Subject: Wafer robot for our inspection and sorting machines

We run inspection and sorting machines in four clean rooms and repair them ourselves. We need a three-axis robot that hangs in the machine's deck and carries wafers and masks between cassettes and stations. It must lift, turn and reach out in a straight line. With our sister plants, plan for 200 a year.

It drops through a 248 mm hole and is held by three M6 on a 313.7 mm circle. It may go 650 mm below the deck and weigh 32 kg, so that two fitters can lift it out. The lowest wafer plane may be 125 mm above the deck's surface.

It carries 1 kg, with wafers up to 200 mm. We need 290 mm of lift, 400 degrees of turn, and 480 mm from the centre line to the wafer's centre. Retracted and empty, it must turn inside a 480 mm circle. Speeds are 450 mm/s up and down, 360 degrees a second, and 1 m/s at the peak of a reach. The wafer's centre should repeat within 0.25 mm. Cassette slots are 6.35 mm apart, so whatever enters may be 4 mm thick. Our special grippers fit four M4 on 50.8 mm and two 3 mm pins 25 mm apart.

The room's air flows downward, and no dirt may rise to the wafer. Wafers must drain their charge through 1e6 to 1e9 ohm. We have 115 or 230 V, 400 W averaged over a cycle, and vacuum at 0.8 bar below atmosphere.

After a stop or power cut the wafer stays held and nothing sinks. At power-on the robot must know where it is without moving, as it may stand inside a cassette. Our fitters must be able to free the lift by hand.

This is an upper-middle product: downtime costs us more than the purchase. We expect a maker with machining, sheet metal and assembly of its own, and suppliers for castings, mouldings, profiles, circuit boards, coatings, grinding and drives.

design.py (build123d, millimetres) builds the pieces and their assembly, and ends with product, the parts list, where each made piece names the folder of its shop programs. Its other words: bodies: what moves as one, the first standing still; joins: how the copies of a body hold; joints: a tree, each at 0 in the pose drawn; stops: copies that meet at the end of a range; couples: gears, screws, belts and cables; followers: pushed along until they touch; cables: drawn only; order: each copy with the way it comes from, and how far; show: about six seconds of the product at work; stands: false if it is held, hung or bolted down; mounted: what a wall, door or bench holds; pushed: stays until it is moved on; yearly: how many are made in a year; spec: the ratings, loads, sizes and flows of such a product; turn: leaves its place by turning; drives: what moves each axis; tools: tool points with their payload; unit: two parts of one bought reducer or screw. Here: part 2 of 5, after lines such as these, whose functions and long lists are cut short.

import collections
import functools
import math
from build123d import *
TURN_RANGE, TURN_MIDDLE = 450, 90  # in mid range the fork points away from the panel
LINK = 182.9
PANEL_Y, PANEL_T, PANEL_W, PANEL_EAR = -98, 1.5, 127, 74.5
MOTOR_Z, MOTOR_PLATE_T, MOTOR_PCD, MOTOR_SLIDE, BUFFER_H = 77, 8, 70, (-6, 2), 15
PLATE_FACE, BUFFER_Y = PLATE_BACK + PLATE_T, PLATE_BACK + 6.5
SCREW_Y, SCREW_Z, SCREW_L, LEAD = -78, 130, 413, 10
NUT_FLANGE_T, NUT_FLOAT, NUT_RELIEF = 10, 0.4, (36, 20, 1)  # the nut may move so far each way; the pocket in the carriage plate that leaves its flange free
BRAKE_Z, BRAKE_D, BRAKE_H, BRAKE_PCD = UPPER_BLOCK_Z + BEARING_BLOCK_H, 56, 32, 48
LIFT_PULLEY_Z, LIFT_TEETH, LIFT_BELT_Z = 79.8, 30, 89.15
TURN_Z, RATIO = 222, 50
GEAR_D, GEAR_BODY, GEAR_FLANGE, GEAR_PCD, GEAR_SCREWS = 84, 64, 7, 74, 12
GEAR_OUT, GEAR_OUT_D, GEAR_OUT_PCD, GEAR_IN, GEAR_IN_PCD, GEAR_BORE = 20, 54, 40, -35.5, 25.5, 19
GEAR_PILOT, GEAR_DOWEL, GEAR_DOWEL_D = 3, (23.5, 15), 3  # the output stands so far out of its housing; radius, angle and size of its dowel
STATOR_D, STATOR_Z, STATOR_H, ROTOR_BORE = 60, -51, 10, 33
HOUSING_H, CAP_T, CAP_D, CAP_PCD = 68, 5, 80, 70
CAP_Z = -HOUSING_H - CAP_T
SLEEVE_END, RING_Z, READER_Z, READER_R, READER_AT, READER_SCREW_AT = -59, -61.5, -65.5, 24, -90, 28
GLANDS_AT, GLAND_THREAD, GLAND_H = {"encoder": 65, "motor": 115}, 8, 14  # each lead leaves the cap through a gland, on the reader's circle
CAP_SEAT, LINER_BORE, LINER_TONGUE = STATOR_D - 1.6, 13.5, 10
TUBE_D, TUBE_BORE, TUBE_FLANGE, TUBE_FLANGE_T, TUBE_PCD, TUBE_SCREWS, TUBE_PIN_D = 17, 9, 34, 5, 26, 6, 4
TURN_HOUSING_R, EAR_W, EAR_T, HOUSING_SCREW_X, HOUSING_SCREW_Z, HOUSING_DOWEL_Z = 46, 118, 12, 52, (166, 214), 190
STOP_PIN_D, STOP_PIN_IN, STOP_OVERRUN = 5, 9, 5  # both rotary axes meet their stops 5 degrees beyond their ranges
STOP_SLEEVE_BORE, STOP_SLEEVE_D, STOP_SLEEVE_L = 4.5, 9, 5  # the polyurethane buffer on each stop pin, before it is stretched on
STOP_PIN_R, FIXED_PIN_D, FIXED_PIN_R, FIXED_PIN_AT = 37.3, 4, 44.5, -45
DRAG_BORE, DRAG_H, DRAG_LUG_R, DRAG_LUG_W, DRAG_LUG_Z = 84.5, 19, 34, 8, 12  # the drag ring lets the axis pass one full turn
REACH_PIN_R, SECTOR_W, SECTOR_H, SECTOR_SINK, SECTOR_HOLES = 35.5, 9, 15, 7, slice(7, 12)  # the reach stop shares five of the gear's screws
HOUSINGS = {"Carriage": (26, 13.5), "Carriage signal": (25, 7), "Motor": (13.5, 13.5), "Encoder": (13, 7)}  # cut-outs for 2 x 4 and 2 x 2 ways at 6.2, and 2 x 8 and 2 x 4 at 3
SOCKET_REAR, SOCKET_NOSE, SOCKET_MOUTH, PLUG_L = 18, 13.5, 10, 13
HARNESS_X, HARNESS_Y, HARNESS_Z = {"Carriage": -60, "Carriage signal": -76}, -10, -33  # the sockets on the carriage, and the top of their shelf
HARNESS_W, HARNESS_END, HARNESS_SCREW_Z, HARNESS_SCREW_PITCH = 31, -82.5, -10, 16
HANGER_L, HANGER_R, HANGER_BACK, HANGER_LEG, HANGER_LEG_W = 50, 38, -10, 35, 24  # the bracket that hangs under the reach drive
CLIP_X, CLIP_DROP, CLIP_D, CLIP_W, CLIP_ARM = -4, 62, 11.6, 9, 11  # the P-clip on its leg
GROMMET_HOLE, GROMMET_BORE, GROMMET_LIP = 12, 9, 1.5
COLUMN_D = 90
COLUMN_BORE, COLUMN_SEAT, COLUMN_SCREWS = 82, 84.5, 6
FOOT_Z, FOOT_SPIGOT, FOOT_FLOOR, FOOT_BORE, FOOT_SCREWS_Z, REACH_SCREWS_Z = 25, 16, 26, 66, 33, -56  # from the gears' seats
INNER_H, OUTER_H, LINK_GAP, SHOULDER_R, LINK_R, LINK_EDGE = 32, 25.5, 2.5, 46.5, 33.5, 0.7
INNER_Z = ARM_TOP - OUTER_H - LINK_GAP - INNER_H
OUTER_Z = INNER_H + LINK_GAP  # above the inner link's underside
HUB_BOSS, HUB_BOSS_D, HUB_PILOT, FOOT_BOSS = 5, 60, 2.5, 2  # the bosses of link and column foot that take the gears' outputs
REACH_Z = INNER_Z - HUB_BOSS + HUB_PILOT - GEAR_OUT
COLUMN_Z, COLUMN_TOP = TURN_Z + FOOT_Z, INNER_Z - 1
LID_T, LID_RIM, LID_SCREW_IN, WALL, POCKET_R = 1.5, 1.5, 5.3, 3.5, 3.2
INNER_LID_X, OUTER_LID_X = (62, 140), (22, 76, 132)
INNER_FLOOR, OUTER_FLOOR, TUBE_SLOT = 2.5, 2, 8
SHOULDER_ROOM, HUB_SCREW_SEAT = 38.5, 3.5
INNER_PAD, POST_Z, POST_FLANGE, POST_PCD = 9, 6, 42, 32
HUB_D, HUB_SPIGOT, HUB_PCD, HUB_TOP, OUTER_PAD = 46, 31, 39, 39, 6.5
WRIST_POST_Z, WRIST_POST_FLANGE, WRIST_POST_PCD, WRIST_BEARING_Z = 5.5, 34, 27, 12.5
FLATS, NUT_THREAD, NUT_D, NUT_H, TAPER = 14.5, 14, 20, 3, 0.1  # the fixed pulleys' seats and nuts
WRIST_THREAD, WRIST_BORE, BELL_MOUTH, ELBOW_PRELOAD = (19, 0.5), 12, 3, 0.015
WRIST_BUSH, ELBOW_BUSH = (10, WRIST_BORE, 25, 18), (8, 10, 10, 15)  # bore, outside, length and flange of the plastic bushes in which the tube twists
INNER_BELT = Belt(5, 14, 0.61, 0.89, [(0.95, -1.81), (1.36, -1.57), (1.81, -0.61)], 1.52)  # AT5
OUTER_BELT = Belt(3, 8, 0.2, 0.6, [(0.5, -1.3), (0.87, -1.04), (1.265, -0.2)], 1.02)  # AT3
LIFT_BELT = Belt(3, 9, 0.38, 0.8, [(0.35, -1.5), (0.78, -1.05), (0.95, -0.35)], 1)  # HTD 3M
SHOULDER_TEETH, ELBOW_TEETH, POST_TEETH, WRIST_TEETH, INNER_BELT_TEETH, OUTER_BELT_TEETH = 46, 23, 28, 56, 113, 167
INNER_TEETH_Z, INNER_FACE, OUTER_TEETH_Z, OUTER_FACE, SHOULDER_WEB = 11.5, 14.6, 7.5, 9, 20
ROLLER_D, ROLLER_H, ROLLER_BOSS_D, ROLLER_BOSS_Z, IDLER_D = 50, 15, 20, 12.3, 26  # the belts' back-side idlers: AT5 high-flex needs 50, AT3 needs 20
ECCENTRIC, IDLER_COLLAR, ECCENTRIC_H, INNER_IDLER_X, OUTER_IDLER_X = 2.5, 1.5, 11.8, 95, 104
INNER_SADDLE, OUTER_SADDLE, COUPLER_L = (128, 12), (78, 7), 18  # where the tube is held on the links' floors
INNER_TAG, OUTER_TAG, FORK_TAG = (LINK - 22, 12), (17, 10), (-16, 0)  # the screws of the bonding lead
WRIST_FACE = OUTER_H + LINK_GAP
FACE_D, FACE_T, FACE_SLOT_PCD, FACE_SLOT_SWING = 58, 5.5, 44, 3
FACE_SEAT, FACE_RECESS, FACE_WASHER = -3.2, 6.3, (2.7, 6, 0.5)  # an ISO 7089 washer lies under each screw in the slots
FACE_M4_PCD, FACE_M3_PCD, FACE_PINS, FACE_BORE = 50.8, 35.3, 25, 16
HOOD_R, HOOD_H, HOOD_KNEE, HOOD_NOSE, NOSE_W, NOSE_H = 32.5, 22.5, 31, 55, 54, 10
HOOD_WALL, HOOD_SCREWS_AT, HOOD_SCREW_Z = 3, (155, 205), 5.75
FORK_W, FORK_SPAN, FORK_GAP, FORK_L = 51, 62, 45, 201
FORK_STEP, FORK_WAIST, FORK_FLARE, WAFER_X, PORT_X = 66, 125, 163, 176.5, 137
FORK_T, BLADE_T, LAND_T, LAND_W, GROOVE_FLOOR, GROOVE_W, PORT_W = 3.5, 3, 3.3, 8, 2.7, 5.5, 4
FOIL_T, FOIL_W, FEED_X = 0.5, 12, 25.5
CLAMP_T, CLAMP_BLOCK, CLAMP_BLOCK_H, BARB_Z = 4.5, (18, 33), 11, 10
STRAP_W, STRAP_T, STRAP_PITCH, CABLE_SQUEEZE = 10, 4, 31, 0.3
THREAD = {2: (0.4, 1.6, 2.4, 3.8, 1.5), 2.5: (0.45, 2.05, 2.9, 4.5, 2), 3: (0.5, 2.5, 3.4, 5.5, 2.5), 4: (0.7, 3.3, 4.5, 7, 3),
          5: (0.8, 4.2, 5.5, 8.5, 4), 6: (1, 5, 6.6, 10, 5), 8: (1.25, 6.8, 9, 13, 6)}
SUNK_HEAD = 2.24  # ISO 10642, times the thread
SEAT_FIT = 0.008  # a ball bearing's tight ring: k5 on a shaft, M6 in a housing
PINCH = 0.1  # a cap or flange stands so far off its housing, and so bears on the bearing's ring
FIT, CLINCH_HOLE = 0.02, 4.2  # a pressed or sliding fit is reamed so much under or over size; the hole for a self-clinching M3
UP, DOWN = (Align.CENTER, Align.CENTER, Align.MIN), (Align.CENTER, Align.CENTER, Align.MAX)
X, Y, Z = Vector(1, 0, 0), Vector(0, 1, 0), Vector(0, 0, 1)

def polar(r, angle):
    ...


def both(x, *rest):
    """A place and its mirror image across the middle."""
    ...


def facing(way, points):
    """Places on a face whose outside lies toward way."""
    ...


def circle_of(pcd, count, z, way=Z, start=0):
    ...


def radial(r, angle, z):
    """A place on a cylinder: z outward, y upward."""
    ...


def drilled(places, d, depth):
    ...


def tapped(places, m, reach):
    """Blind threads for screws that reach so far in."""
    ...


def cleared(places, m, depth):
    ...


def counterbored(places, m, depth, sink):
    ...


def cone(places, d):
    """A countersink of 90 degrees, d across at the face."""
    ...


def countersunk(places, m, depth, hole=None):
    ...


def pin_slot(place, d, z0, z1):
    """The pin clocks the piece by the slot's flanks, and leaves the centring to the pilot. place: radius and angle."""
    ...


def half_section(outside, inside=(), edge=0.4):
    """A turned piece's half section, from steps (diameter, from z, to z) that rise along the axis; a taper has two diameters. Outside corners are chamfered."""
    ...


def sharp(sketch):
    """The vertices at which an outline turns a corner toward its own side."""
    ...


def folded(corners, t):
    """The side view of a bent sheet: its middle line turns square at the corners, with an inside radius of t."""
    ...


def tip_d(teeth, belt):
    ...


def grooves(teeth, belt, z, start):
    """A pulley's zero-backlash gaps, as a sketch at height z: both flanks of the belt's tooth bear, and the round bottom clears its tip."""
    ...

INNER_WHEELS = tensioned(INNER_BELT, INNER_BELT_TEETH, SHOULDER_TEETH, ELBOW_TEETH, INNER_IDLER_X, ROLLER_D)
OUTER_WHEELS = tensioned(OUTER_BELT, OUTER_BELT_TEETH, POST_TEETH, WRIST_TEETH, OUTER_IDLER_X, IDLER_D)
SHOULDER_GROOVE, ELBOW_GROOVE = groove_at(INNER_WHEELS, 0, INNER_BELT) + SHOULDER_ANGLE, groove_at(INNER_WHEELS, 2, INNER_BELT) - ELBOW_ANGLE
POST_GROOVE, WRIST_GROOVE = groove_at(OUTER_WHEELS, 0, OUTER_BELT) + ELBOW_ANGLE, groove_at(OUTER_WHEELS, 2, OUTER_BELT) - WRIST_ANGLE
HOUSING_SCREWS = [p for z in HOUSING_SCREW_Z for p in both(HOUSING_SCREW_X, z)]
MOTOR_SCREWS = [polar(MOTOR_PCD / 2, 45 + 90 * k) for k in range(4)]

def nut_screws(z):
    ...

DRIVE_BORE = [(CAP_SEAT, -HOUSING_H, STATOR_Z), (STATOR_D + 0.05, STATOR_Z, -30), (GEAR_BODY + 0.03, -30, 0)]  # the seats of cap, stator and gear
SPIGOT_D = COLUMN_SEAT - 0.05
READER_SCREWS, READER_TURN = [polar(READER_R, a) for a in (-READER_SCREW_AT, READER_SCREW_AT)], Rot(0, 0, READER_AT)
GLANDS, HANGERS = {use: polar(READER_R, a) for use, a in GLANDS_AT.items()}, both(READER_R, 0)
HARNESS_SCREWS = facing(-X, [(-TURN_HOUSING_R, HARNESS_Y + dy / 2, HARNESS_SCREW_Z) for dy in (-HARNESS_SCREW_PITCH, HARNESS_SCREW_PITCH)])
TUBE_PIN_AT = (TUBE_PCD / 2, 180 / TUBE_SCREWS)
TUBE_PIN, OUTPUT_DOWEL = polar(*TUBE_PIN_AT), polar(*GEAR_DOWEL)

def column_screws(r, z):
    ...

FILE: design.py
def drive_threads():
    tapped(circle_of(GEAR_PCD, GEAR_SCREWS, 0), 3, 5)
    tapped(circle_of(CAP_PCD, 4, -HOUSING_H, -Z, 45), 4, 7)


def make_turn_housing():
    with BuildPart() as housing:
        with BuildSketch():
            Circle(TURN_HOUSING_R)
            with Locations((0, PLATE_FACE)):
                Rectangle(2 * TURN_HOUSING_R, -PLATE_FACE, align=(Align.CENTER, Align.MIN))
                Rectangle(EAR_W, EAR_T, align=(Align.CENTER, Align.MIN))
        extrude(amount=-HOUSING_H)
        with BuildSketch():  # the ears run into the barrel in round corners
            with Locations(*both(TURN_HOUSING_R + 17, PLATE_FACE + EAR_T)):
                Rectangle(34, 9, align=(Align.CENTER, Align.MIN))
                RectangleRounded(34, 20, 8.5, align=(Align.CENTER, Align.MIN), mode=Mode.SUBTRACT)
            Rectangle(2 * TURN_HOUSING_R + 17, 200, mode=Mode.INTERSECT)
        extrude(amount=-HOUSING_H)
        for d, z0, z1 in DRIVE_BORE:
            drilled(facing(Z, [(0, 0, z1)]), d, z1 - z0)
        cone(facing(Z, [(0, 0, 0)]), GEAR_BODY + 1)
        cone(facing(-Z, [(0, 0, -HOUSING_H)]), CAP_SEAT + 1)
        drive_threads()
        drilled(facing(Z, [(*polar(FIXED_PIN_R, FIXED_PIN_AT), 0)]), FIXED_PIN_D - FIT, 8)
        tapped(HARNESS_SCREWS, 4, 6.5)
        counterbored(facing(Y, [(x, PLATE_FACE + EAR_T + 9, z - TURN_Z) for x, z in HOUSING_SCREWS]), 6, EAR_T + 9, 11)
        drilled(facing(-Y, both(HOUSING_SCREW_X, PLATE_FACE, HOUSING_DOWEL_Z - TURN_Z)), 5 + FIT, 9)
    return housing.part


def make_reach_housing():
    with BuildPart() as housing:
        revolve(half_section([(SPIGOT_D, -HOUSING_H, 0)], DRIVE_BORE, 0.5), Axis.Z)
        drive_threads()
        tapped(column_screws(SPIGOT_D / 2, REACH_SCREWS_Z), 3, 5.3)
    return housing.part


def make_rotor_sleeve():
    shoulder = STATOR_Z + STATOR_H + 2
    with BuildPart() as sleeve:
        revolve(half_section([(ROTOR_BORE - 0.03, SLEEVE_END, shoulder), (38, shoulder, GEAR_IN + 4)], [(GEAR_BORE, SLEEVE_END, GEAR_IN), (32.03, GEAR_IN, GEAR_IN + 4)], 0.3), Axis.Z)
        cleared(circle_of(GEAR_IN_PCD, 6, SLEEVE_END, -Z), 3, GEAR_IN - SLEEVE_END)
    return sleeve.part


def make_motor_cap():
    with BuildPart() as cap:
        revolve(half_section([(CAP_D, CAP_Z, -HOUSING_H), (CAP_SEAT - 0.04, -HOUSING_H, READER_Z)], [(TUBE_D, CAP_Z, READER_Z)]), Axis.Z)
        cleared(circle_of(CAP_PCD, 4, -HOUSING_H, start=45), 4, CAP_T)
        drilled(circle_of(TUBE_PCD, TUBE_SCREWS, READER_Z) + facing(Z, [(*p, READER_Z) for p in HANGERS]), 4, READER_Z - CAP_Z)
        drilled(facing(Z, [(*TUBE_PIN, READER_Z)]), TUBE_PIN_D - FIT, READER_Z - CAP_Z)
        drilled([READER_TURN * p for p in facing(Z, [(*p, READER_Z) for p in READER_SCREWS])], 2.5, READER_Z - CAP_Z)
        drilled(facing(Z, [(*p, READER_Z) for p in GLANDS.values()]), GLAND_THREAD, READER_Z - CAP_Z)
    return cap.part


def harness_side():
    x, z = -TURN_HOUSING_R - PANEL_T / 2, HARNESS_Z - PANEL_T / 2
    return [(x, HARNESS_SCREW_Z + 6), (x, z), (HARNESS_END, z)]


def make_carriage_bracket():
    """The sockets of both rotary drives snap into its shelf"""
    with BuildPart() as bracket:
        extrude((Plane.XZ * folded(harness_side(), PANEL_T)).moved(Pos(0, HARNESS_Y, 0)), HARNESS_W / 2, both=True)
        with BuildSketch(Plane.XY.offset(HARNESS_Z)):
            for name, x in HARNESS_X.items():
                with Locations((x, HARNESS_Y)):
                    RectangleRounded(*HOUSINGS[name], 0.4, rotation=90)
        extrude(amount=-PANEL_T, mode=Mode.SUBTRACT)
        cleared([p * Pos(0, 0, PANEL_T) for p in HARNESS_SCREWS], 4, PANEL_T)
    return bracket.part


SHELF_Z = CAP_Z - HANGER_L
CLIP_Z = SHELF_Z - CLIP_DROP


def hanger_side():
    y, z = HANGER_LEG + PANEL_T / 2, SHELF_Z - PANEL_T / 2
    return [(HANGER_LEG - 3 * PANEL_T, z), (y, z), (y, CLIP_Z - 6)]


def clip_screw(y):
    return facing(Y, [(CLIP_X + CLIP_ARM, y, CLIP_Z)])


def make_column_bracket():
    """Carries the reach drive's sockets, and under them the clip that takes the pull and twist of the coiled lines"""
    with BuildPart() as bracket:
        extrude(Plane.YZ * folded(hanger_side(), PANEL_T), HANGER_LEG_W / 2, both=True)
        with BuildSketch(Plane.XY.offset(SHELF_Z)):
            Circle(HANGER_R)
            with Locations((0, HANGER_BACK)):
                Rectangle(2 * HANGER_R, HANGER_LEG - 2 * PANEL_T - HANGER_BACK, align=(Align.CENTER, Align.MIN), mode=Mode.INTERSECT)
        extrude(amount=-PANEL_T)
        with BuildSketch(Plane.XY.offset(SHELF_Z)):
            Circle(GROMMET_HOLE / 2)  # for the vacuum tube and the bonding lead
            for use, spot in GLANDS.items():
                with Locations(spot):
                    RectangleRounded(*HOUSINGS[use.title()], 0.4)
        extrude(amount=-PANEL_T, mode=Mode.SUBTRACT)
        cleared(facing(Z, [(*p, SHELF_Z) for p in HANGERS]) + clip_screw(HANGER_LEG + PANEL_T), 4, PANEL_T)
    return bracket.part


def make_cable_liner():
    """Keeps the cables off the turn gear's spinning bore; they are tied to the tongue at its foot"""
    foot, top = CAP_Z - TUBE_FLANGE_T, GEAR_OUT + 8
    with BuildPart() as liner:
        revolve(half_section([(TUBE_D, foot - LINER_TONGUE, foot), (TUBE_FLANGE, foot, CAP_Z), (TUBE_D - 0.1, CAP_Z, top)], [(LINER_BORE, foot - LINER_TONGUE, top)], 0.5), Axis.Z)
        with Locations((0, 0, foot)):
            Box(TUBE_D, 2 * TUBE_D, LINER_TONGUE, align=(Align.MIN, Align.CENTER, Align.MAX), mode=Mode.SUBTRACT)
        cleared(circle_of(TUBE_PCD, TUBE_SCREWS // 2, foot, -Z), 4, TUBE_FLANGE_T)
    return liner.part


def flats(z0, z1):
    """Two flats on a post, which clock its pulley."""
    with Locations(*[(0, y * (FLATS + 4) / 2, z0) for y in (-1, 1)]):
        Box(TUBE_D, 4, z1 - z0, align=UP, mode=Mode.SUBTRACT)


def nut_end(z, length):
    """The relief and the fine thread of a nut that sits at z."""
    return [(NUT_THREAD - 1.4, z - 2, z), (NUT_THREAD, z, z + length)]


LINK_ABOVE_SEAT = INNER_Z - REACH_Z
SHOULDER_NUT_Z, ELBOW_NUT_Z = LINK_ABOVE_SEAT + SHOULDER_WEB, OUTER_Z + OUTER_TEETH_Z + OUTER_FACE - NUT_H
ELBOW_POST_TOP, WRIST_NUT_Z = ELBOW_NUT_Z + NUT_H + 0.5, WRIST_BEARING_Z + 8
STEM_D, TAPER_Z = TUBE_D - 0.02, INNER_TEETH_Z - 1


def taper(top):
    """The diameters of the shoulder pulley's seat, at its foot and at this height in the link."""
    return STEM_D, STEM_D - TAPER * (top - TAPER_Z)


def make_shoulder_tube():
    """Stands still on the column and carries the shoulder pulley on a taper; the inner link's bearing is free to slide along it"""
    foot, seat = CAP_Z - TUBE_FLANGE_T, LINK_ABOVE_SEAT + TAPER_Z
    with BuildPart() as tube:
        revolve(half_section([(TUBE_FLANGE, foot, CAP_Z), (STEM_D, CAP_Z, seat), (taper(SHOULDER_WEB - 2), seat, SHOULDER_NUT_Z - 2), *nut_end(SHOULDER_NUT_Z, 4)],
                             [(TUBE_BORE, foot, SHOULDER_NUT_Z + 4)]), Axis.Z)
        cone(facing(Z, [(0, 0, SHOULDER_NUT_Z + 4)]), TUBE_BORE + 2)
        flats(seat, SHOULDER_NUT_Z)
        cleared(circle_of(TUBE_PCD, TUBE_SCREWS, foot, -Z), 4, TUBE_FLANGE_T)  # their grip of 41 N m, and a pin, take the reach drive's peak torque
        pin_slot(TUBE_PIN_AT, TUBE_PIN_D, foot, CAP_Z)
    return tube.part


FOOT_UNDERSIDE = GEAR_OUT - HUB_PILOT + FOOT_BOSS


def make_column_foot():
    z0, z1 = GEAR_OUT - HUB_PILOT, FOOT_Z + FOOT_SPIGOT
    with BuildPart() as foot:
        revolve(half_section([(HUB_BOSS_D, z0, FOOT_UNDERSIDE), (COLUMN_D, FOOT_UNDERSIDE, FOOT_Z), (SPIGOT_D, FOOT_Z, z1)],
                             [(GEAR_OUT_D + 0.03, z0, GEAR_OUT), (26, GEAR_OUT, FOOT_FLOOR), (FOOT_BORE, FOOT_FLOOR, z1)]), Axis.Z)
        cleared(circle_of(GEAR_OUT_PCD, GEAR_SCREWS, FOOT_FLOOR), 3, FOOT_FLOOR - GEAR_OUT)
        pin_slot(GEAR_DOWEL, GEAR_DOWEL_D, GEAR_OUT, FOOT_FLOOR)
        drilled(column_screws(SPIGOT_D / 2, FOOT_SCREWS_Z), 3, 10)
        drilled(facing(-Z, [(STOP_PIN_R, 0, FOOT_UNDERSIDE)]), STOP_PIN_D - FIT, STOP_PIN_IN)
    return foot.part


def make_column():
    length, seat = COLUMN_TOP - COLUMN_Z, REACH_Z - HOUSING_H - COLUMN_Z
    with BuildPart() as column:
        revolve(half_section([(COLUMN_D, 0, length)], [(COLUMN_SEAT, 0, FOOT_SPIGOT + 2), (COLUMN_BORE, FOOT_SPIGOT + 2, seat), (COLUMN_SEAT, seat, length)], 0.5), Axis.Z)
        countersunk(column_screws(COLUMN_D / 2, FOOT_SCREWS_Z - FOOT_Z) + column_screws(COLUMN_D / 2, REACH_Z + REACH_SCREWS_Z - COLUMN_Z), 3, 4)
    return column.part


DRAG_SWING = TURN_RANGE + 2 * STOP_OVERRUN - 360 + 2 * math.degrees(math.asin((DRAG_LUG_W + STOP_SLEEVE_D) / 2 / STOP_PIN_R))
DRAG_NOTCH = DRAG_SWING + math.degrees(FIXED_PIN_D / FIXED_PIN_R)
DRAG_LUG_AT = TURN_MIDDLE + 180 - FIXED_PIN_AT


def make_drag_ring():
    """The column's buffered pin takes it along by its lug, until an end of its notch meets the fixed pin"""
    with BuildPart() as ring:
        revolve(half_section([(2 * TURN_HOUSING_R + 3, 0, DRAG_H)], [(DRAG_BORE, 0, DRAG_LUG_Z), (2 * DRAG_LUG_R, DRAG_LUG_Z, DRAG_H)]), Axis.Z)
        with BuildSketch() as sweep:  # of the inner flange only the lug is left
            Circle(DRAG_BORE / 2)
            Rectangle(DRAG_BORE, DRAG_LUG_W, rotation=DRAG_LUG_AT, align=(Align.MIN, Align.CENTER), mode=Mode.SUBTRACT)
            fillet(sharp(sweep.sketch_local), POCKET_R)
        extrude(amount=DRAG_H, mode=Mode.SUBTRACT)
        with BuildSketch(Plane.XZ.rotated((0, 0, -DRAG_NOTCH / 2))):
            with Locations((FIXED_PIN_R, 0)):
                Rectangle(16, 5, align=(Align.CENTER, Align.MIN))
        revolve(axis=Axis.Z, revolution_arc=DRAG_NOTCH, mode=Mode.SUBTRACT)
    return ring.part


SECTOR_HALF = 90 - STOP_OVERRUN - math.degrees(math.asin(STOP_SLEEVE_D / 2 / REACH_PIN_R))


def sector_screws(z):
    return circle_of(GEAR_PCD, GEAR_SCREWS, z)[SECTOR_HOLES]


def make_reach_stop():
    """A buffered pin under the inner link meets its ends, before the tube in the arm is wound too far"""
    top = GEAR_FLANGE + SECTOR_H
    with BuildPart() as sector:
        with BuildSketch(Plane.XZ.rotated((0, 0, -90 - SECTOR_HALF))):
            with Locations((GEAR_PCD / 2, GEAR_FLANGE)):
                Rectangle(SECTOR_W, SECTOR_H, align=(Align.CENTER, Align.MIN))
        revolve(axis=Axis.Z, revolution_arc=2 * SECTOR_HALF)
        counterbored(sector_screws(top), 3, SECTOR_H, SECTOR_SINK)
    return sector.part


# ================================================================ arm
def link_outline(r0, less=0):
    """Two round ends, a link's length apart, joined by their tangents."""
    lean = math.degrees(math.asin((r0 - LINK_R) / LINK))
    (x0, y0), (x1, y1) = polar(r0 - less, 90 - lean), polar(LINK_R - less, 90 - lean)
    with BuildSketch() as outline:
        with BuildLine():
            ThreePointArc((x0, y0), (less - r0, 0), (x0, -y0))
            Line((x0, -y0), (LINK + x1, -y1))
            ThreePointArc((LINK + x1, -y1), (LINK + LINK_R - less, 0), (LINK + x1, y1))
            Line((LINK + x1, y1), (x0, y0))
        make_face()
    return outline.sketch


def lid_screws(r0, stations):
    half = lambda x: r0 - (r0 - LINK_R) * x / LINK - LID_SCREW_IN
    return [(x, side * half(x)) for x in stations for side in (-1, 1)] + [(LID_SCREW_IN - r0, 0)]


INNER_LID_SCREWS = lid_screws(SHOULDER_R, INNER_LID_X)  # none lies under the outer link when the arm is stretched: the lid swings aside about the elbow
OUTER_LID_SCREWS = lid_screws(LINK_R, OUTER_LID_X)
INNER_IDLER, OUTER_IDLER = (*INNER_WHEELS[1][:2], ROLLER_BOSS_Z), (*OUTER_WHEELS[1][:2], OUTER_PAD)


def link_room(r0, screws, end_r=None):
    """The room for the belt, between the walls and the bosses of the lid's screws."""
    with BuildSketch() as room:
        add(link_outline(r0, WALL))
        if end_r:  # a thick wall round the shoulder
            Rectangle(2 * r0, 2 * r0, align=(Align.MAX, Align.CENTER), mode=Mode.SUBTRACT)
            Polygon((0, -end_r), (0, -r0), (45, -end_r - 1.5), align=None, mode=Mode.SUBTRACT)
            Polygon((0, end_r), (45, end_r + 1.5), (0, r0), align=None, mode=Mode.SUBTRACT)
            Circle(end_r)
        with Locations(*[p for p in screws if not (end_r and p[0] < 0)]):
            Circle(3, mode=Mode.SUBTRACT)
        fillet([v for v in sharp(room.sketch_local) if min(math.dist((v.X, v.Y), p) for p in screws) < 3.1], POCKET_R)
    return room.sketch


def link_floor(room, near_r, far_r, idler=None):
    """The part of the room that goes down to the floor: all but the two ends, and an idler's boss at the wall."""
    with BuildSketch() as floor:
        add(room)
        with Locations((LINK / 2 + (near_r - far_r) / 2, 0)):
            Rectangle(LINK - near_r - far_r, 100, mode=Mode.INTERSECT)
        if idler:
            with Locations((idler[0] + ECCENTRIC, idler[1] - 15)):
                SlotCenterToCenter(30, IDLER_D - 2, rotation=90, mode=Mode.SUBTRACT)
        fillet(sharp(floor.sketch_local), POCKET_R)
    return floor.sketch


def link_shell(r0, height, room, pad):
    with BuildPart() as shell:
        extrude(link_outline(r0), height)
        chamfer(shell.faces().filter_by(Axis.Z).edges(), LINK_EDGE)
        extrude(link_outline(r0, LID_RIM).moved(Pos(0, 0, height)), -LID_T, mode=Mode.SUBTRACT)
        extrude(room.moved(Pos(0, 0, pad)), height, Z, mode=Mode.SUBTRACT)
    return shell.part


def tube_slot(far_r, floor):
    """The way from the floor to the foot of a hollow post."""
    with BuildSketch(Plane.XY.offset(floor)) as slot:
        with Locations((LINK - (far_r + 6) / 2, 0)):
            SlotCenterToCenter(far_r + 6, TUBE_SLOT)
    return slot.sketch


def lid_threads(screws, height):
    places = facing(Z, [(*p, height - LID_T) for p in screws])
    tapped(places, 2.5, 4.5)
    cone(places, 3)


def make_inner_link():
    room, far_r = link_room(SHOULDER_R, INNER_LID_SCREWS, SHOULDER_ROOM), POST_FLANGE / 2 + 4
    with BuildPart() as link:
        add(link_shell(SHOULDER_R, INNER_H, room, INNER_PAD))
        Cylinder(HUB_BOSS_D / 2, HUB_BOSS, align=DOWN)  # pilot on the reach gear
        drilled(facing(-Z, [(0, 0, -HUB_BOSS)]), GEAR_OUT_D + 0.03, HUB_PILOT)
        with Locations((0, 0, -HUB_BOSS)):
            Cone(GEAR_OUT_D / 2 + 0.4, GEAR_OUT_D / 2 - 0.1, 0.5, align=UP, mode=Mode.SUBTRACT)
        drilled(facing(-Z, [(*OUTPUT_DOWEL, HUB_PILOT - HUB_BOSS)]), GEAR_DOWEL_D + FIT, 5)
        extrude(link_floor(room, 30, far_r).moved(Pos(0, 0, INNER_FLOOR)), INNER_H, Z, mode=Mode.SUBTRACT)
        extrude(tube_slot(far_r, INNER_FLOOR), INNER_H - 5, Z, mode=Mode.SUBTRACT)
        with Locations((INNER_IDLER[0] + ECCENTRIC, INNER_IDLER[1], INNER_FLOOR)):  # the idler's boss stands inside its roller
            Cylinder(ROLLER_BOSS_D / 2, ROLLER_BOSS_Z - INNER_FLOOR, align=UP)
        top = facing(Z, [(0, 0, INNER_PAD)])
        drilled(top, 26 - SEAT_FIT, 5)  # bearing 6803 round the shoulder tube
        drilled(top, 24.6, INNER_PAD + HUB_BOSS)
        cone(top, 26.8)
        counterbored(circle_of(GEAR_OUT_PCD, GEAR_SCREWS, INNER_PAD), 3, INNER_PAD + HUB_BOSS, INNER_PAD - HUB_SCREW_SEAT)
        drilled(facing(Z, [(LINK, 0, INNER_PAD)]), POST_FLANGE + 0.03, INNER_PAD - POST_Z)
        countersunk([Pos(LINK, 0, 0) * p for p in circle_of(POST_PCD, 4, 0, -Z, 45)], 4, POST_Z)
        tapped(facing(Z, [(INNER_IDLER[0] + ECCENTRIC, *INNER_IDLER[1:])]), 4, 6.2)
        drilled(facing(Z, [(-REACH_PIN_R, 0, INNER_PAD)]), STOP_PIN_D - FIT, INNER_PAD)  # stop pin
        tapped(facing(Z, [(*INNER_TAG, INNER_PAD)]), 3, 4.7)
        lid_threads(INNER_LID_SCREWS, INNER_H)
    return link.part


def make_outer_link():
    room, far_r = link_room(LINK_R, OUTER_LID_SCREWS), WRIST_POST_FLANGE / 2 + 4
    with BuildPart() as link:
        add(link_shell(LINK_R, OUTER_H, room, OUTER_PAD))
        extrude(link_floor(room, 32, far_r, OUTER_IDLER).moved(Pos(0, 0, OUTER_FLOOR)), OUTER_H, Z, mode=Mode.SUBTRACT)
        extrude(tube_slot(far_r, OUTER_FLOOR), OUTER_H - 5, Z, mode=Mode.SUBTRACT)
        drilled(facing(-Z, [(0, 0, 0)]), HUB_SPIGOT + 0.03, OUTER_PAD)  # on the elbow hub
        cone(facing(-Z, [(0, 0, 0)]), HUB_SPIGOT + 1)
        counterbored(circle_of(HUB_PCD, 6, OUTER_PAD), 3, OUTER_PAD, 3.3)
        drilled(facing(Z, [(LINK, 0, OUTER_PAD)]), WRIST_POST_FLANGE + 0.03, OUTER_PAD - WRIST_POST_Z)
        countersunk([Pos(LINK, 0, 0) * p for p in circle_of(WRIST_POST_PCD, 4, 0, -Z, 45)], 3, WRIST_POST_Z)
        drilled(facing(Z, [(OUTER_IDLER[0] + ECCENTRIC, OUTER_IDLER[1], OUTER_PAD)]), 4, OUTER_PAD)
        drilled(facing(Z, [(*OUTER_TAG, OUTER_PAD)]), 3, OUTER_PAD)
        lid_threads(OUTER_LID_SCREWS, OUTER_H)
    return link.part


LID_HOLE = 3.6


def lid(r0, screws, hub):
    with BuildPart() as sheet:
        extrude(link_outline(r0, LID_RIM + 0.15), LID_T)
        drilled(facing(Z, [(LINK, 0, LID_T)]), hub + 1, LID_T)  # labyrinth gap
        countersunk(facing(Z, [(*p, LID_T) for p in screws]), 2.5, LID_T, LID_HOLE)
    return sheet.part


def make_inner_lid():
    return lid(SHOULDER_R, INNER_LID_SCREWS, HUB_D)


def make_outer_lid():
    return lid(LINK_R, OUTER_LID_SCREWS, FACE_D)


def flatted_hole(z):
    """A hole for a post with two flats."""
    with BuildSketch(Plane.XY.offset(z)) as hole:
        Circle(TUBE_D / 2 + 0.03)
        Rectangle(2 * TUBE_D, FLATS + 0.06, mode=Mode.INTERSECT)
    return hole.sketch


def shoulder_set_screw(r):
    return [radial(r, -90, (TAPER_Z + SHOULDER_WEB) / 2)]


def make_shoulder_pulley():
    """A set screw on the tube's flat clocks it, and the nut draws it onto the taper. Its holes let the driver at the link's screws"""
    top, d = INNER_TEETH_Z + INNER_FACE, tip_d(SHOULDER_TEETH, INNER_BELT)
    with BuildPart() as pulley:
        revolve(half_section([(d + 3.5, TAPER_Z, INNER_TEETH_Z), (d, INNER_TEETH_Z, top)], [(taper(SHOULDER_WEB), TAPER_Z, SHOULDER_WEB), (56, SHOULDER_WEB, top)], 0.3), Axis.Z)
        extrude(grooves(SHOULDER_TEETH, INNER_BELT, INNER_TEETH_Z, SHOULDER_GROOVE), INNER_FACE, mode=Mode.SUBTRACT)
        drilled(circle_of(GEAR_OUT_PCD, 4, SHOULDER_WEB, start=45), 6.5, SHOULDER_WEB - TAPER_Z)
        drilled(shoulder_set_screw(d / 2), 3, (d - FLATS) / 2 + 1)
        cleared(shoulder_set_screw(d / 2), 3, (d - FLATS) / 2 - 10)
    return pulley.part


def make_elbow_post():
    top, seat, bush_z = ELBOW_POST_TOP, INNER_TEETH_Z, ELBOW_POST_TOP - ELBOW_BUSH[2]
    with BuildPart() as post:
        revolve(half_section([(POST_FLANGE, POST_Z, seat - 1), (19.5, seat - 1, seat), (TUBE_D, seat, ELBOW_NUT_Z - 2), *nut_end(ELBOW_NUT_Z, top - ELBOW_NUT_Z)],
                             [(TUBE_BORE, POST_Z, bush_z), (ELBOW_BUSH[1], bush_z, top)]), Axis.Z)
        cone(facing(-Z, [(0, 0, POST_Z)]), TUBE_BORE + BELL_MOUTH)
        flats(HUB_TOP - 0.5, ELBOW_NUT_Z)
        drilled(circle_of(POST_PCD, 4, POST_Z, -Z, 45), 4, seat - 1 - POST_Z)
    return post.part

def make_elbow_hub():
    """The elbow's pulley and the housing of its two angular contact bearings 71803, back to back"""
    z0, z1 = INNER_TEETH_Z, INNER_TEETH_Z + INNER_FACE
    with BuildPart() as hub:
        revolve(half_section([(tip_d(ELBOW_TEETH, INNER_BELT), z0, z1), (HUB_D, z1, OUTER_Z), (HUB_SPIGOT, OUTER_Z, HUB_TOP)],
                             [(26 - SEAT_FIT, z0, z0 + 5), (23.5, z0 + 5, HUB_TOP - 5), (26 - SEAT_FIT, HUB_TOP - 5, HUB_TOP)], 0.3), Axis.Z)
        extrude(grooves(ELBOW_TEETH, INNER_BELT, z0, ELBOW_GROOVE), INNER_FACE, mode=Mode.SUBTRACT)
        tapped(circle_of(HUB_PCD, 6, OUTER_Z), 3, 4.8)
    return hub.part


HUB_LAND = HUB_TOP - INNER_TEETH_Z - 10  # between its bearings, as drawn


def make_elbow_spacer(land=HUB_LAND, stock=0):
    """Match-ground: shorter by the preload than the land measured on its own hub, to 0.003, and kept with that hub"""
    length = land - ELBOW_PRELOAD
    with BuildPart() as spacer:
        revolve(half_section([(19.5, -stock, length + stock)], [(TUBE_D + 0.1, -stock, length + stock)], 0.2 + stock), Axis.Z)
    return spacer.part


def make_post_pulley():
    """The nut in its recess clamps it, with the bearings' inner rings, on the elbow post"""
    z0, z1, seat, d = HUB_TOP - OUTER_Z, OUTER_TEETH_Z + OUTER_FACE, ELBOW_NUT_Z - OUTER_Z, tip_d(POST_TEETH, OUTER_BELT)
    with BuildPart() as pulley:
        revolve(half_section([(19.6, z0, OUTER_TEETH_Z - 1), (d + 4, OUTER_TEETH_Z - 1, OUTER_TEETH_Z), (d, OUTER_TEETH_Z, z1)], [(14, z0, seat), (NUT_D + 1, seat, z1)], 0.3), Axis.Z)
        extrude(grooves(POST_TEETH, OUTER_BELT, OUTER_TEETH_Z, POST_GROOVE), OUTER_FACE, mode=Mode.SUBTRACT)
        extrude(flatted_hole(z0), z1 - z0, mode=Mode.SUBTRACT)
    return pulley.part


def make_idler_roller():
    """Pressed onto the inner idler's two bearings"""
    z0 = INNER_TEETH_Z + (INNER_FACE - ROLLER_H) / 2 - ROLLER_BOSS_Z
    with BuildPart() as roller:
        revolve(half_section([(ROLLER_D, z0, z0 + ROLLER_H)], [(IDLER_D - SEAT_FIT, z0, IDLER_COLLAR + 10), (23.5, IDLER_COLLAR + 10, z0 + ROLLER_H)], 0.3), Axis.Z)
    return roller.part


def make_eccentric():
    """Carries an idler's two bearings 6803; a peg spanner turns it about its screw"""
    with BuildPart() as pin:
        revolve(half_section([(19.5, 0, IDLER_COLLAR), (17 + SEAT_FIT, IDLER_COLLAR, ECCENTRIC_H)], edge=0.3), Axis.Z)
        cleared(facing(Z, [(ECCENTRIC, 0, ECCENTRIC_H)]), 4, ECCENTRIC_H)
        drilled(facing(Z, [(-5, 0, ECCENTRIC_H)]), 2.5, 4)
    return pin.part


def make_wrist_post():
    z0, top = WRIST_POST_Z, WRIST_NUT_Z + 3
    with BuildPart() as post:
        revolve(half_section([(WRIST_POST_FLANGE, z0, z0 + 4), (23, z0 + 4, WRIST_BEARING_Z), (20, WRIST_BEARING_Z, WRIST_NUT_Z - 2), (18.2, WRIST_NUT_Z - 2, WRIST_NUT_Z), (WRIST_THREAD[0], WRIST_NUT_Z, top)],
                             [(WRIST_BUSH[3] + 0.5, z0, z0 + 1), (WRIST_BORE, z0 + 1, top)], 0.3), Axis.Z)
        cone(facing(Z, [(0, 0, top)]), WRIST_BORE + 2)
        drilled(circle_of(WRIST_POST_PCD, 4, z0, -Z, 45), 3, 4)
    return post.part


def make_wrist_pulley():
    z0, z1, top = OUTER_TEETH_Z, OUTER_TEETH_Z + OUTER_FACE, WRIST_FACE - FACE_T - PINCH
    with BuildPart() as pulley:
        revolve(half_section([(tip_d(WRIST_TEETH, OUTER_BELT), z0, z1), (FACE_D - 1, z1, top)], [(WRIST_POST_FLANGE + 2, z0, z0 + 2.7), (31, z0 + 2.7, WRIST_BEARING_Z), (36, WRIST_BEARING_Z, top)], 0.3), Axis.Z)
        extrude(grooves(WRIST_TEETH, OUTER_BELT, z0, WRIST_GROOVE), OUTER_FACE, mode=Mode.SUBTRACT)
        tapped(circle_of(FACE_SLOT_PCD, 6, top), 2.5, 5.2)
    return pulley.part


# ================================================================ wrist and fork
FACE_DOWELS = [(0, y / 2) for y in (-FACE_PINS, FACE_PINS)]


def make_wrist_flange():
    """Clamps the wrist bearing's outer ring; its slots set the fork's direction"""
    z0 = WRIST_NUT_Z - WRIST_FACE
    with BuildPart() as flange:
        revolve(half_section([(35.95, z0, -FACE_T), (FACE_D, -FACE_T, 0)], [(30, z0, -2.5), (FACE_BORE, -2.5, 0)], 0.3), Axis.Z)
        for width, depth in ((FACE_RECESS, -FACE_SEAT), (THREAD[2.5][2], FACE_T)):
            with BuildSketch():
                with PolarLocations(FACE_SLOT_PCD / 2, 6):
                    SlotCenterToCenter(FACE_SLOT_PCD * math.radians(FACE_SLOT_SWING), width, rotation=90)
            extrude(amount=-depth, mode=Mode.SUBTRACT)
        drilled(circle_of(FACE_M4_PCD, 4, 0, start=45), 4, FACE_T)
        drilled(circle_of(FACE_M3_PCD, 4, 0, start=45), 3, -z0)
        drilled(facing(Z, [(*p, 0) for p in FACE_DOWELS]), 3 - FIT, 2.5)
    return flange.part


def foil_outline(less=0):
    with BuildSketch() as outline:
        with Locations(((FEED_X + PORT_X) / 2, 0)):
            SlotCenterToCenter(PORT_X - FEED_X, FOIL_W - 2 * less)
    return outline.sketch


def horseshoe(width, to):
    """A band along the middle of the fork's prongs."""
    r = (FORK_GAP + FORK_SPAN) / 4
    with BuildSketch() as band:
        with Locations((WAFER_X + 50, 0)):
            SlotCenterToCenter(100, 2 * r + width)
            SlotCenterToCenter(100, 2 * r - width, mode=Mode.SUBTRACT)
        Rectangle(2 * to, 100, mode=Mode.INTERSECT)
    return band.sketch


def make_fork():
    """The suction groove draws with 58 N; on its land, coated with fluoroelastomer (friction 0.5), 1 kg is held against 34 N."""
    root_r = HOOD_R - HOOD_WALL - 0.5
    heel = -math.sqrt(root_r**2 - (FORK_W / 2) ** 2)
    with BuildPart() as fork:
        with BuildSketch() as plan:
            with BuildLine():
                RadiusArc((-root_r, 0), (heel, FORK_W / 2), root_r)
                FilletPolyline((heel, FORK_W / 2), (FORK_WAIST, FORK_W / 2), (FORK_FLARE, FORK_SPAN / 2), (FORK_L, FORK_SPAN / 2), radius=60)
                Polyline((FORK_L, FORK_SPAN / 2), (FORK_L, FORK_GAP / 2), (WAFER_X, FORK_GAP / 2))
                RadiusArc((WAFER_X, FORK_GAP / 2), (WAFER_X - FORK_GAP / 2, 0), -FORK_GAP / 2)
                mirror(about=Plane.XZ)
            make_face()
            fillet(plan.vertices().group_by(Axis.X)[-1], 1)
        extrude(amount=FORK_T, dir=Z)
        with Locations((FORK_STEP, 0, LAND_T)):
            Box(FORK_L, 2 * FORK_SPAN, FORK_T, align=(Align.MIN, Align.CENTER, Align.MIN), mode=Mode.SUBTRACT)
        with BuildSketch(Plane.XY.offset(BLADE_T)) as blade:  # the wafer lies only on the land round the suction groove
            with Locations((FORK_STEP, 0)):
                Rectangle(FORK_L, 2 * FORK_SPAN, align=(Align.MIN, Align.CENTER))
            add(horseshoe(LAND_W, FORK_L - 2), mode=Mode.SUBTRACT)
            with Locations((PORT_X + 6, 0)):
                SlotCenterToCenter(12, LAND_W, mode=Mode.SUBTRACT)
            fillet([v for v in sharp(blade.sketch_local) if abs(v.Y) < 5], POCKET_R)
        extrude(amount=FORK_T, mode=Mode.SUBTRACT)
        groove_r, groove_end = (FORK_GAP + FORK_SPAN) / 4, FORK_L - 6
        with BuildSketch(Plane.XY.offset(GROOVE_FLOOR)):
            add(horseshoe(GROOVE_W, groove_end))
            with Locations((groove_end, groove_r), (groove_end, -groove_r)):
                Circle(GROOVE_W / 2)
            with Locations(((PORT_X + WAFER_X - groove_r) / 2, 0)):
                SlotCenterToCenter(WAFER_X - groove_r - PORT_X, PORT_W)
        extrude(amount=FORK_T, mode=Mode.SUBTRACT)
        extrude(foil_outline(), FOIL_T, mode=Mode.SUBTRACT)  # the vacuum channel and its cover's rebate
        extrude(foil_outline(4), FOIL_T + 0.8, mode=Mode.SUBTRACT)
        drilled(facing(Z, [(FEED_X, 0, FORK_T)]), 2.5, FORK_T - 1)
        drilled(facing(Z, [(PORT_X, 0, FORK_T)]), 2, FORK_T - 1)
        drilled(facing(Z, [(0, 0, FORK_T)]), FACE_BORE, FORK_T)
        cleared(circle_of(FACE_M4_PCD, 4, FORK_T, start=45), 4, FORK_T)
        drilled(facing(Z, [(*p, FORK_T) for p in FACE_DOWELS]), 3 + FIT, FORK_T)
        drilled(facing(Z, [(*FORK_TAG, FORK_T)]), 3, FORK_T)  # a bare thread for the bonding screw
    return fork.part


def make_channel_cover():
    with BuildPart() as foil:
        extrude(foil_outline(0.1), FOIL_T)
    return foil.part


def make_fork_clamp():
    """Holds the fork down, and leads the vacuum from the tube into it"""
    r, (x0, x1), z1, top = HOOD_R - HOOD_WALL - 0.05, CLAMP_BLOCK, FORK_T + CLAMP_T, FORK_T + CLAMP_BLOCK_H
    with BuildPart() as clamp:
        with BuildSketch(Plane.XY.offset(FORK_T)) as plan:
            Circle(r)
            Rectangle(x1, FORK_W, align=(Align.MIN, Align.CENTER))
            Rectangle(2 * x1, FORK_W, mode=Mode.INTERSECT)
            fillet(plan.vertices().group_by(Axis.X)[-1], 4)
            with Locations((x0, 0)):
                RectangleRounded(x0 + 8, 14, POCKET_R, align=(Align.MAX, Align.CENTER), mode=Mode.SUBTRACT)
        extrude(amount=CLAMP_T)
        with BuildSketch(Plane.XY.offset(z1)):
            with Locations((x0, 0)):
                RectangleRounded(x1 - x0, 14, 2, align=(Align.MIN, Align.CENTER))
        extrude(amount=top - z1)
        drilled(facing(-Z, [(FEED_X, 0, FORK_T)]), 2.5, BARB_Z + 1.5 - FORK_T)
        drilled(facing(-Z, [(FEED_X, 0, FORK_T)]), 7.2, 1.2)  # O-ring 4 x 1.5
        tapped(facing(-X, [(x0, 0, BARB_Z)]), 3, 3)
        drilled(facing(-X, [(x0, 0, BARB_Z)]), 2.5, FEED_X - x0)
        cleared(circle_of(FACE_M4_PCD, 4, z1, start=45), 4, CLAMP_T)
        drilled(facing(Z, [(*p, z1) for p in FACE_DOWELS]), 3 + FIT, CLAMP_T)
        cleared(facing(Z, [(*FORK_TAG, z1)]), 3, CLAMP_T)
        tapped([radial(r, a, HOOD_SCREW_Z) for a in HOOD_SCREWS_AT], 2.5, 5)
    return clamp.part


HOOD_SLOPE = math.degrees(math.atan2(HOOD_H - NOSE_H, HOOD_NOSE - HOOD_KNEE))


def make_wrist_housing():
    inside = HOOD_R - HOOD_WALL
    with BuildPart() as hood:
        with BuildSketch():
            with BuildLine():
                ThreePointArc((0, HOOD_R), (-HOOD_R, 0), (0, -HOOD_R))
                Polyline((0, -HOOD_R), (HOOD_KNEE, -HOOD_R), (HOOD_NOSE, -NOSE_W / 2), (HOOD_NOSE, NOSE_W / 2), (HOOD_KNEE, HOOD_R), (0, HOOD_R))
            make_face()
        extrude(amount=HOOD_H)
        with BuildSketch(Plane.XZ):
            Polygon((HOOD_KNEE, HOOD_H), (HOOD_NOSE, NOSE_H), (HOOD_NOSE, HOOD_H), align=None)
        extrude(amount=HOOD_R, both=True, mode=Mode.SUBTRACT)
        for front, ceiling in ((HOOD_KNEE, HOOD_H - 2), (CLAMP_BLOCK[1] + 4, HOOD_H - 6)):
            with BuildSketch() as room:
                Circle(inside)
                Rectangle(front, 2 * inside, align=(Align.MIN, Align.CENTER))
                fillet(room.vertices().group_by(Axis.X)[-1], 6.5)
            extrude(amount=ceiling, mode=Mode.SUBTRACT)
        Box(HOOD_NOSE, FORK_W + 0.4, FORK_T + 0.1, align=(Align.MIN, Align.CENTER, Align.MIN), mode=Mode.SUBTRACT)
        countersunk([radial(HOOD_R, a, HOOD_SCREW_Z) for a in HOOD_SCREWS_AT], 2.5, HOOD_WALL + 1)
    return hood.part


# ================================================================ standard parts
def hexagon(across, z0, z1, mode=Mode.ADD):
    with Locations((0, 0, z0)):
        add(Solid.extrude(Face(Wire.make_polygon([polar(across / math.sqrt(3), 60 * k) for k in range(6)])), Z * (z1 - z0)), mode=mode)


def block(x, y, z0, z1, at=(0, 0), mode=Mode.ADD):
    with Locations((*at, z0)):
        Box(x, y, z1 - z0, align=UP, mode=mode)


def rod(d, z0, z1, at=(0, 0), mode=Mode.ADD):
    with Locations((*at, z0)):
        Cylinder(d / 2, z1 - z0, align=UP, mode=mode)


def turned(outside, inside=(), edge=0.3):
    with BuildPart() as piece:
        revolve(half_section(outside, inside, edge), Axis.Z)
    return piece.part


@functools.cache
def make_screw(standard):
    kind, size = standard.split(" M")
    m, length = map(float, size.split("x"))
    head, key = THREAD[m][3:]
    top, outline = {"ISO4762": (m, [(m / 2, 0), (head / 2, 0), (head / 2, 0.9 * m), (head / 2 - 0.08 * m, m)]),
                    "ISO7380": (0.55 * m, [(m / 2, 0), (0.95 * m, 0), (0.95 * m, 0.1 * m), (0.75 * m, 0.38 * m), (0.45 * m, 0.55 * m)]),
                    "ISO10642": (0, [(m / 2, (1 - SUNK_HEAD) * m / 2), (SUNK_HEAD * m / 2, 0)]),
                    "ISO4026": (0, [(m / 2, 0)])}[kind]
    with BuildPart() as screw:
        with BuildSketch(Plane.XZ):
            Polygon((0, -length), (0.4 * m, -length), (m / 2, 0.1 * m - length), *outline, (0, top), align=None)
        revolve(axis=Axis.Z)
        hexagon(key if kind == "ISO4762" else 0.5 * m if kind == "ISO4026" else 0.62 * m, top - 0.45 * m, top, Mode.SUBTRACT)
    return screw.part


@functools.cache
def make_nut(m, across, height):
    with BuildPart() as nut:
        hexagon(across, 0, height)
        rod(m, 0, height, mode=Mode.SUBTRACT)
    return nut.part


def make_bush(bore, outside, length, flange):
    return turned([(flange, 0, 1), (outside + 0.08, 1, length)], [(bore, 0, length)])


def make_round_nut(m, outside):
    with BuildPart() as nut:
        add(turned([(outside, 0, NUT_H)], [(m, 0, NUT_H)]))
        for angle in range(0, 360, 90):
            block(2.4, 2.4, 0, NUT_H, polar(outside / 2, angle), Mode.SUBTRACT)
    return nut.part


@functools.cache
def make_dowel(d, length):
    return turned([(d, 0, length)], edge=d / 10)


@functools.cache
def make_ring(bore, outside, width):
    """A washer, or one ring of a bearing."""
    return turned([(outside, 0, width)], [(bore, 0, width)], min(0.3, width / 20))


def make_standoff(m, across, length, stud):
    with BuildPart() as standoff:
        hexagon(across, 0, length)
        rod(m, -stud, 0)
        rod(m, length - min(2 * m, length - 1), length, mode=Mode.SUBTRACT)
    return standoff.part


def make_clinch_nut():
    return turned([(CLINCH_HOLE, -0.9, 0), (6.3, 0, 1.5)], [(3, -0.9, 1.5)], 0)


def make_gland():
    """The cable slides in it until its cap is tightened."""
    with BuildPart() as gland:
        add(turned([(GLAND_THREAD, -5, 0), (9, 0, GLAND_H)]))
        hexagon(11, 0, 3)
        hexagon(11, 5, GLAND_H - 2)
        rod(5, -5, GLAND_H, mode=Mode.SUBTRACT)
    return gland.part


def make_lead_socket(name):
    """It snaps into a sheet from the side of its leads; the corner that is left standing in its mouth is its key."""
    length, width = cut = HOUSINGS[name]
    with BuildPart() as socket:
        block(length + 1.6, width + 1.6, 0, 1.2)
        block(length, width, 1.2, SOCKET_REAR)
        snap_body(cut, SOCKET_NOSE)
        block(length - 2, width - 2, -SOCKET_NOSE, SOCKET_MOUTH - SOCKET_NOSE, mode=Mode.SUBTRACT)
        block(1.5, 1.5, -SOCKET_NOSE, 0, (length / 2 - 1.75, width / 2 - 1.75))
    return socket.part


def make_lead_plug(name):
    """It is drawn in its socket; the latch lies along its side."""
    length, width = HOUSINGS[name]
    with BuildPart() as plug:
        block(length - 0.2, width - 0.2, -SOCKET_NOSE - PLUG_L, -SOCKET_NOSE)
        block(length - 2.2, width - 2.2, -SOCKET_NOSE, SOCKET_MOUTH - SOCKET_NOSE - 0.5)
        block(1.7, 1.7, -SOCKET_NOSE, 0, (length / 2 - 1.75, width / 2 - 1.75), Mode.SUBTRACT)
        block(4, 1.2, -SOCKET_NOSE - 9, -SOCKET_NOSE + 6, (0, -width / 2 - 1))
        block(4, 1, -SOCKET_NOSE - 4, -SOCKET_NOSE - 2, (0, -width / 2 - 0.3))
    return plug.part


def make_grommet():
    rim, under = GROMMET_HOLE + 2 * GROMMET_LIP, -PANEL_T
    return turned([(rim, under - GROMMET_LIP, under), (GROMMET_HOLE, under, 0), (rim, 0, GROMMET_LIP)], [(GROMMET_BORE, under - GROMMET_LIP, GROMMET_LIP)], 0.4)


CLIP_TAB = 1.6


def make_p_clip():
    """DIN 3016-1, closed on its bundle. Its screw stands at the origin, and its loop lies along y."""
    with BuildPart() as clip:
        with BuildSketch(Plane.XZ):
            with Locations((-CLIP_ARM, 0)):
                Rectangle(CLIP_ARM + CLIP_W / 2, CLIP_TAB, align=Align.MIN)
            with Locations((-CLIP_ARM, CLIP_D / 2 + 0.05)):
                Circle(CLIP_D / 2)
                Circle((9 - CABLE_SQUEEZE) / 2, mode=Mode.SUBTRACT)
        extrude(amount=CLIP_W / 2, both=True)
        rod(4.3, 0, CLIP_TAB, mode=Mode.SUBTRACT)
    return clip.part


TAG_T, TAG_L = 0.3, {3: 12, 4: 14}


def make_solder_tag(m):
    with BuildPart() as tag:
        rod(THREAD[m][3], 0, TAG_T)
        block(TAG_L[m], 3, 0, TAG_T, (TAG_L[m] / 2, 0))
        rod(m + 0.3, 0, TAG_T, mode=Mode.SUBTRACT)
    return tag.part


def make_cable_tie():
    """Drawn round the liner's tongue on one side and the cables on the other."""
    with BuildPart() as tie:
        with BuildSketch():
            Circle(TUBE_D / 2 + 1)
            Circle(TUBE_D / 2, mode=Mode.SUBTRACT)
            Rectangle(TUBE_D, 2 * TUBE_D, align=(Align.MIN, Align.CENTER), mode=Mode.SUBTRACT)
            with BuildSketch() as bight:
                Ellipse(LINER_BORE / 2 + 1, TUBE_D / 2 + 1)
                Ellipse(LINER_BORE / 2, TUBE_D / 2, mode=Mode.SUBTRACT)
                Rectangle(TUBE_D, 2 * TUBE_D, align=(Align.MAX, Align.CENTER), mode=Mode.SUBTRACT)
        extrude(amount=1.25, both=True)
        block(3.6, 5, -2.35, 2.35, (-TUBE_D / 2 - 1.9, 0))
    return tie.part


def make_tube_coupler():
    barb = (COUPLER_L - 8) / 2
    return turned([(2.4, -4 - barb, -4), (3.3, -4, 4), (2.4, 4, 4 + barb)], [(1.4, -4 - barb, 4 + barb)])


def make_cable_saddle():
    with BuildPart() as saddle:
        block(8, 15, 0, 4.5)
        block(8, 3.3, 0, 3.3, mode=Mode.SUBTRACT)
    return saddle.part


def make_buffer():
    return turned([(4, -10, 0), (15, 0, BUFFER_H)], [(0, -10, BUFFER_H - 4), (4, BUFFER_H - 4, BUFFER_H)])


def make_circlip():
    with BuildPart() as clip:
        rod(13.2, 0, 1)
        rod(9.6, 0, 1, mode=Mode.SUBTRACT)
        block(6, 1.2, 0, 1, (6, 0), Mode.SUBTRACT)
    return clip.part


def make_key():
    with BuildPart() as key:
        block(2, 2, 0, 8)
    return key.part


def make_o_ring():
    with BuildPart() as ring:
        Torus(2.75, 0.75)
    return ring.part


# ================================================================ bought drive parts
def make_gear_housing():
    depth, top = -28.5, GEAR_OUT - GEAR_PILOT
    with BuildPart() as case:
        add(turned([(GEAR_BODY, depth, 0), (GEAR_D, 0, GEAR_FLANGE), (GEAR_BODY, GEAR_FLANGE, top)], [(24.9, depth, 2), (GEAR_OUT_D + 0.9, 2, top)], 0.5))
        drilled(circle_of(GEAR_PCD, GEAR_SCREWS, GEAR_FLANGE), 3.5, GEAR_FLANGE)
    return case.part


GEAR_OUT_HOLES, GEAR_IN_HOLES = circle_of(GEAR_OUT_PCD, GEAR_SCREWS, GEAR_OUT), circle_of(GEAR_IN_PCD, 6, GEAR_IN, -Z)


def make_gear_output():
    with BuildPart() as disc:
        add(turned([(GEAR_OUT_D, 2.3, GEAR_OUT)], [(24.9, 2.3, GEAR_OUT - 1), (29, GEAR_OUT - 1, GEAR_OUT)]))
        drilled(GEAR_OUT_HOLES, 3, 4.5)
        drilled(facing(Z, [(*OUTPUT_DOWEL, GEAR_OUT)]), GEAR_DOWEL_D - FIT, 4)
    return disc.part


def make_gear_input():
    with BuildPart() as shaft:
        add(turned([(32, GEAR_IN, -28.9), (24, -28.9, GEAR_OUT + 1)], [(GEAR_BORE, GEAR_IN, GEAR_OUT + 1)]))
        drilled(GEAR_IN_HOLES, 3, 4.5)
    return shaft.part


def make_stator():
    z0, z1, winding = STATOR_Z, STATOR_Z + STATOR_H, 4.5
    with BuildPart() as stator:
        add(turned([(STATOR_D - 3.6, z0 - winding, z0), (STATOR_D, z0, z1), (STATOR_D - 3.6, z1, z1 + winding)], [(45.6, z0 - winding, z0), (43, z0, z1), (45.6, z1, z1 + winding)], 0))
        with PolarLocations(25, 18, 10):
            with Locations((0, 0, z0 - winding), (0, 0, z1 + winding)):
                Box(10, 0.9, 6, mode=Mode.SUBTRACT)
    return stator.part


def make_rotor():
    z0, z1 = STATOR_Z - 2, STATOR_Z + STATOR_H + 2
    with BuildPart() as rotor:
        add(turned([(41.8, z0, z1)], [(ROTOR_BORE, z0, z1)], 0))
        with PolarLocations(20.9, 20):
            Box(4, 0.5, -2 * z0, mode=Mode.SUBTRACT)
    return rotor.part


def make_encoder_ring():
    with BuildPart() as ring:
        add(turned([(41, RING_Z, SLEEVE_END + 2)], [(GEAR_BORE, RING_Z, SLEEVE_END), (ROTOR_BORE, SLEEVE_END, SLEEVE_END + 2)]))
        cleared(circle_of(GEAR_IN_PCD, 6, SLEEVE_END), 3, SLEEVE_END - RING_Z)
    return ring.part


READER_TOP = RING_Z - 0.5


def make_encoder_reader():
    with BuildPart() as reader:
        with BuildSketch(Plane.XZ.rotated((0, 0, -37))):
            with Locations((17, READER_Z)):
                Rectangle(11.5, READER_TOP - READER_Z, align=Align.MIN)
        revolve(axis=Axis.Z, revolution_arc=74)
        cleared(facing(Z, [(*p, READER_TOP) for p in READER_SCREWS]), 2.5, 4)
    return reader.part


SCREW_TOP, SHAFT_FLAT, KEY_Z = SCREW_Z + SCREW_L, 4.5, BRAKE_Z + 4
PULLEY_L, SET_SCREW_Z = 20.2, 3.75


def make_ball_screw():
    journal = LIFT_PULLEY_Z + PULLEY_L
    with BuildPart() as screw:
        add(turned([(10, LIFT_PULLEY_Z, journal), (12, journal, SCREW_Z), (16, SCREW_Z, SCREW_TOP), (10, SCREW_TOP, SCREW_TOP + 8), (9.6, SCREW_TOP + 8, SCREW_TOP + 9.1),
                    (10, SCREW_TOP + 9.1, BRAKE_Z + 2), (8, BRAKE_Z + 2, BRAKE_Z + 13)]))
        block(2, 10, LIFT_PULLEY_Z, journal - 10, (SHAFT_FLAT + 1, 0), Mode.SUBTRACT)
        block(2, 2, KEY_Z, KEY_Z + 8, (3.8, 0), Mode.SUBTRACT)
    return screw.part


def make_ball_nut():
    with BuildPart() as nut:
        add(turned([(48, -NUT_FLANGE_T, 0), (28, 0, 47)], [(16.4, -NUT_FLANGE_T, 47)], 0.5))
        block(50, 40, -NUT_FLANGE_T, 47, mode=Mode.INTERSECT)
        drilled(nut_screws(0), 5, NUT_FLANGE_T)
    return nut.part


BRAKE_SCREW_SEAT = 25


def make_brake():
    with BuildPart() as brake:
        add(turned([(BRAKE_D, 0, 3), (BRAKE_D - 2, 3, 11), (BRAKE_D, 11, BRAKE_H)], [(15, 0, 2.9), (42, 2.9, 8.1), (15, 8.1, BRAKE_H)], 0.5))
        counterbored(circle_of(BRAKE_PCD, 3, BRAKE_H, start=90), 3, BRAKE_H, BRAKE_H - BRAKE_SCREW_SEAT)
    return brake.part


def make_brake_disc():
    with BuildPart() as disc:
        add(turned([(40.5, 3, 8), (14, 8, 13)], [(8.02, 3, 13)], 0))
        block(2, 2, 3, 13, (4, 0), Mode.SUBTRACT)
    return disc.part


MOTOR_L, MOTOR_PLUGS = 70, {"motor": -16, "encoder": -52}


def make_lift_motor():
    with BuildPart() as motor:
        block(60, 60, -MOTOR_L, 0)
        chamfer(motor.edges().filter_by(Axis.Z), 2)
        for at in MOTOR_SCREWS:
            block(12, 12, -MOTOR_L, -9, (1.1 * at[0], 1.1 * at[1]), Mode.SUBTRACT)
        rod(50, 0, 2.5)
        for z in MOTOR_PLUGS.values():
            block(20, 16, z - 6, z + 6, (0, 38))
        drilled(facing(Z, [(*p, 0) for p in MOTOR_SCREWS]), 4, 9)
        rod(10.2, -20, 2.5, mode=Mode.SUBTRACT)
    return motor.part


def make_lift_motor_shaft():
    with BuildPart() as shaft:
        add(turned([(10, -19.9, 24)]))
        block(2, 10, 3, 24, (SHAFT_FLAT + 1, 0), Mode.SUBTRACT)
    return shaft.part


SET_SCREW_HOLES = [radial(10, angle, SET_SCREW_Z) for angle in (0, 90)]


def make_lift_pulley():
    tip = tip_d(LIFT_TEETH, LIFT_BELT)
    with BuildPart() as pulley:
        add(turned([(20, 0, 7.5), (32, 7.5, 8.7), (tip, 8.7, 19), (32, 19, PULLEY_L)], [(10, 0, PULLEY_L)], 0))
        with BuildSketch(Plane.XY.offset(8.7)):
            with PolarLocations(tip / 2, LIFT_TEETH):
                SlotOverall(2.56, 2 * LIFT_BELT.gap_r)
        extrude(amount=10.3, mode=Mode.SUBTRACT)
        drilled([p * Pos(0, 0, 1) for p in SET_SCREW_HOLES], 4, 7)
    return pulley.part
